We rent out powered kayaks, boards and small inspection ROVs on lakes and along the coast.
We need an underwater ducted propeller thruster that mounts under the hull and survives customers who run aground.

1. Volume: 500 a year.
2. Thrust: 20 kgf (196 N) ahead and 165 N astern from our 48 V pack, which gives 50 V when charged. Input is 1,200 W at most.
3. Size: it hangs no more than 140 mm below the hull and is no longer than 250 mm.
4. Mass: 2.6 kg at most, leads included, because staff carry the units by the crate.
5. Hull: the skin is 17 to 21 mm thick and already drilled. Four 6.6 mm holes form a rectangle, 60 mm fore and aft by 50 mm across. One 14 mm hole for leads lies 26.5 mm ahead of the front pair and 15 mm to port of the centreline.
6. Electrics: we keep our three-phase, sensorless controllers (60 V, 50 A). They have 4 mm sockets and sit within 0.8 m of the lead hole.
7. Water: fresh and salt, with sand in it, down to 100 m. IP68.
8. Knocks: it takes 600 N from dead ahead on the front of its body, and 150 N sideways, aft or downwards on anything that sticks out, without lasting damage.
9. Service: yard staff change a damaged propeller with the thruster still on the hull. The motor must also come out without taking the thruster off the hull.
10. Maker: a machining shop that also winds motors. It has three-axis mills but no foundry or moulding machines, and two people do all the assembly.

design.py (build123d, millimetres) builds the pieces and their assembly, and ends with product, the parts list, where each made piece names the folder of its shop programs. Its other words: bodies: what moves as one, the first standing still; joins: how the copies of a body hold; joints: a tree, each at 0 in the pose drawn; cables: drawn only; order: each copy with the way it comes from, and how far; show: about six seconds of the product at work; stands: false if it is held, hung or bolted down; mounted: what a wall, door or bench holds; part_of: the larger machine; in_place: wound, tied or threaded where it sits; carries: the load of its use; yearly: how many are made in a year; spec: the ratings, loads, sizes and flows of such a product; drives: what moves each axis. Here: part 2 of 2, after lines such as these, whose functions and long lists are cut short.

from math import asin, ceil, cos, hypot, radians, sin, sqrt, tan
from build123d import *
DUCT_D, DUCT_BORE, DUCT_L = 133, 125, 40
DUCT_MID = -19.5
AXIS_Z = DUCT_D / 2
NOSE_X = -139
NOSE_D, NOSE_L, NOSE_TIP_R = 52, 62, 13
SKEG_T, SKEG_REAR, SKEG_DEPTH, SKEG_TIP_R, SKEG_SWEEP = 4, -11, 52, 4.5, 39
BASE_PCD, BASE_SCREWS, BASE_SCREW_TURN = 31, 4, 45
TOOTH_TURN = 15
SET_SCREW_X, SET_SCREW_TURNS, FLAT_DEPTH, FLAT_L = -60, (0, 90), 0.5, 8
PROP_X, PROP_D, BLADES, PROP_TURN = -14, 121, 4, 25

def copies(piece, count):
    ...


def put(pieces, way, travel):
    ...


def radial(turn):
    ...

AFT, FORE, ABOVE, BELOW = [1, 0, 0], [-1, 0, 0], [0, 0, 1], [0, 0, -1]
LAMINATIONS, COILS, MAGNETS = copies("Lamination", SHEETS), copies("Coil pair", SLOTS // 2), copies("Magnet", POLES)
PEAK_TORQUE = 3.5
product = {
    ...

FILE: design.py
    # With the nose screw out and the leads freed from their sealant, all of the motor comes out aft; behind its cover lie shaft and bearings.
    "order": [
        {"put": ["Motor base-1"]},
        put("Stator key-1", radial(TOOTH_TURN), 10),
        {"group": "stator", "steps": [
            # the sheets drop from the die onto a keyed mandrel, where they are pressed and baked into one stack
            {"put": LAMINATIONS[:1]},
            *[put(sheet, AFT, 10) for sheet in LAMINATIONS[1:]],
            {"put": ["Stack coating-1"], "in_place": "poured"},
            *[{"put": [coil], "in_place": "wound"} for coil in COILS],
            put("Junction board-1", FORE, 15),
        ]},
        put("@stator", AFT, 75),
        # the leads are soldered to the board; a mould sleeve is centred on the flange and the tube's end, and filled under vacuum
        {"put": ["Stator potting-1"], "in_place": "poured"},
        {"put": ["Lead seal-1"], "in_place": "poured"},
        put("Dowel-1", FORE, 15),
        {"group": "spindle", "steps": [
            {"put": ["Shaft-1"]},
            put(["Front bearing outer ring-1", "Front bearing inner ring-1"], FORE, 15),
            put("Shim-1", FORE, 10),
            put("Retaining clip-1", radial(180), 20),
        ]},
        put("@spindle", FORE, 175),
        put("Bearing cover-1", FORE, 20),
        put(copies("Motor screw", BASE_SCREWS), FORE, 25),
        put(["Rear bearing outer ring-1", "Rear bearing inner ring-1"], AFT, 90),
        put("Spacer-1", AFT, 85),
        {"group": "bell", "steps": [
            {"put": ["Rotor cap-1"]},
            put("Rotor can-1", FORE, 15),
            put(MAGNETS, FORE, 60),
            # once it has cured, the bell is balanced with dabs of the same resin
            {"put": ["Magnet coating-1"], "in_place": "poured"},
        ]},
        put("@bell", AFT, 145),
        *[put(screw, radial(PROP_TURN + turn), 15) for screw, turn in zip(copies("Set screw", 2), SET_SCREW_TURNS)],
        put("Drive pin-1", radial(PROP_TURN), 25),
        # the propeller's bore is packed with marine grease
        put("Propeller-1", AFT, 55),
        put("Propeller washer-1", AFT, 20),
        put("Lock nut-1", AFT, 20),
        put("Nose-1", FORE, 45),
        put("Nose screw-1", FORE, 45),
        put("Hull plate-1", ABOVE, 20),
        put(copies("Strut screw", 2), ABOVE, 30),
        put("Duct-1", AFT, 70),
        put(copies("Duct screw", 2), ABOVE, 20),
        put("Backplate-1", ABOVE, 30),
        put(copies("Clamp bolt", 4), ABOVE, 45),
        put(copies("Banana plug", 3), ABOVE, 10),
        put(copies("Plug sleeve", 3), BELOW, 20),
    ],
    "show": [
        {"move": {"propeller": 180}, "seconds": 1},
        {"move": {"propeller": 1440}, "seconds": 2.5, "steady": True},
        {"move": {"propeller": 1530}, "seconds": 0.7},
        {"move": {"propeller": 720}, "seconds": 2},
    ],
    "carries": [{"on": ["Propeller-1"], "newtons": 196, "way": FORE}],
    "stands": False,
    # The clamp bolts draw both plates onto a hull 17 to 21 thick, and the leads then run straight through it. Polyurethane sealant beds
    # plates and bolts, and fills the hull's hole and the backplate's slot round the leads. The hull itself is left out
    "mounted": ["Hull plate-1", "Backplate-1"],
    "part_of": "boat",
    "spec": {
        "size": [206, DUCT_D, None], "grams": 2300, "volts": 48, "watts": 1200, "ip": 68,
        "loads": [
            {"on": "Propeller-1", "newtons": 196, "way": FORE, "at": [PROP_X, 0, AXIS_Z]},
            {"on": "Propeller-1", "newtons": 165, "way": AFT, "at": [PROP_X, 0, AXIS_Z]},
            {"on": "Nose-1", "newtons": 600, "way": AFT, "at": [NOSE_X - NOSE_L, 0, AXIS_Z]},
            {"on": "Nose-1", "newtons": 150, "way": [0, 1, 0], "at": [NOSE_X + SKEG_REAR - SKEG_TIP_R, 0, AXIS_Z - SKEG_DEPTH + SKEG_TIP_R]},
            {"on": "Duct-1", "newtons": 150, "way": AFT, "at": [DUCT_MID, 0, 0]},
            {"on": "Duct-1", "newtons": 150, "way": [0, 1, 0], "at": [DUCT_MID, 0, 0]},
            {"joint": "propeller", "newton_metres": PEAK_TORQUE},
        ],
    },
}
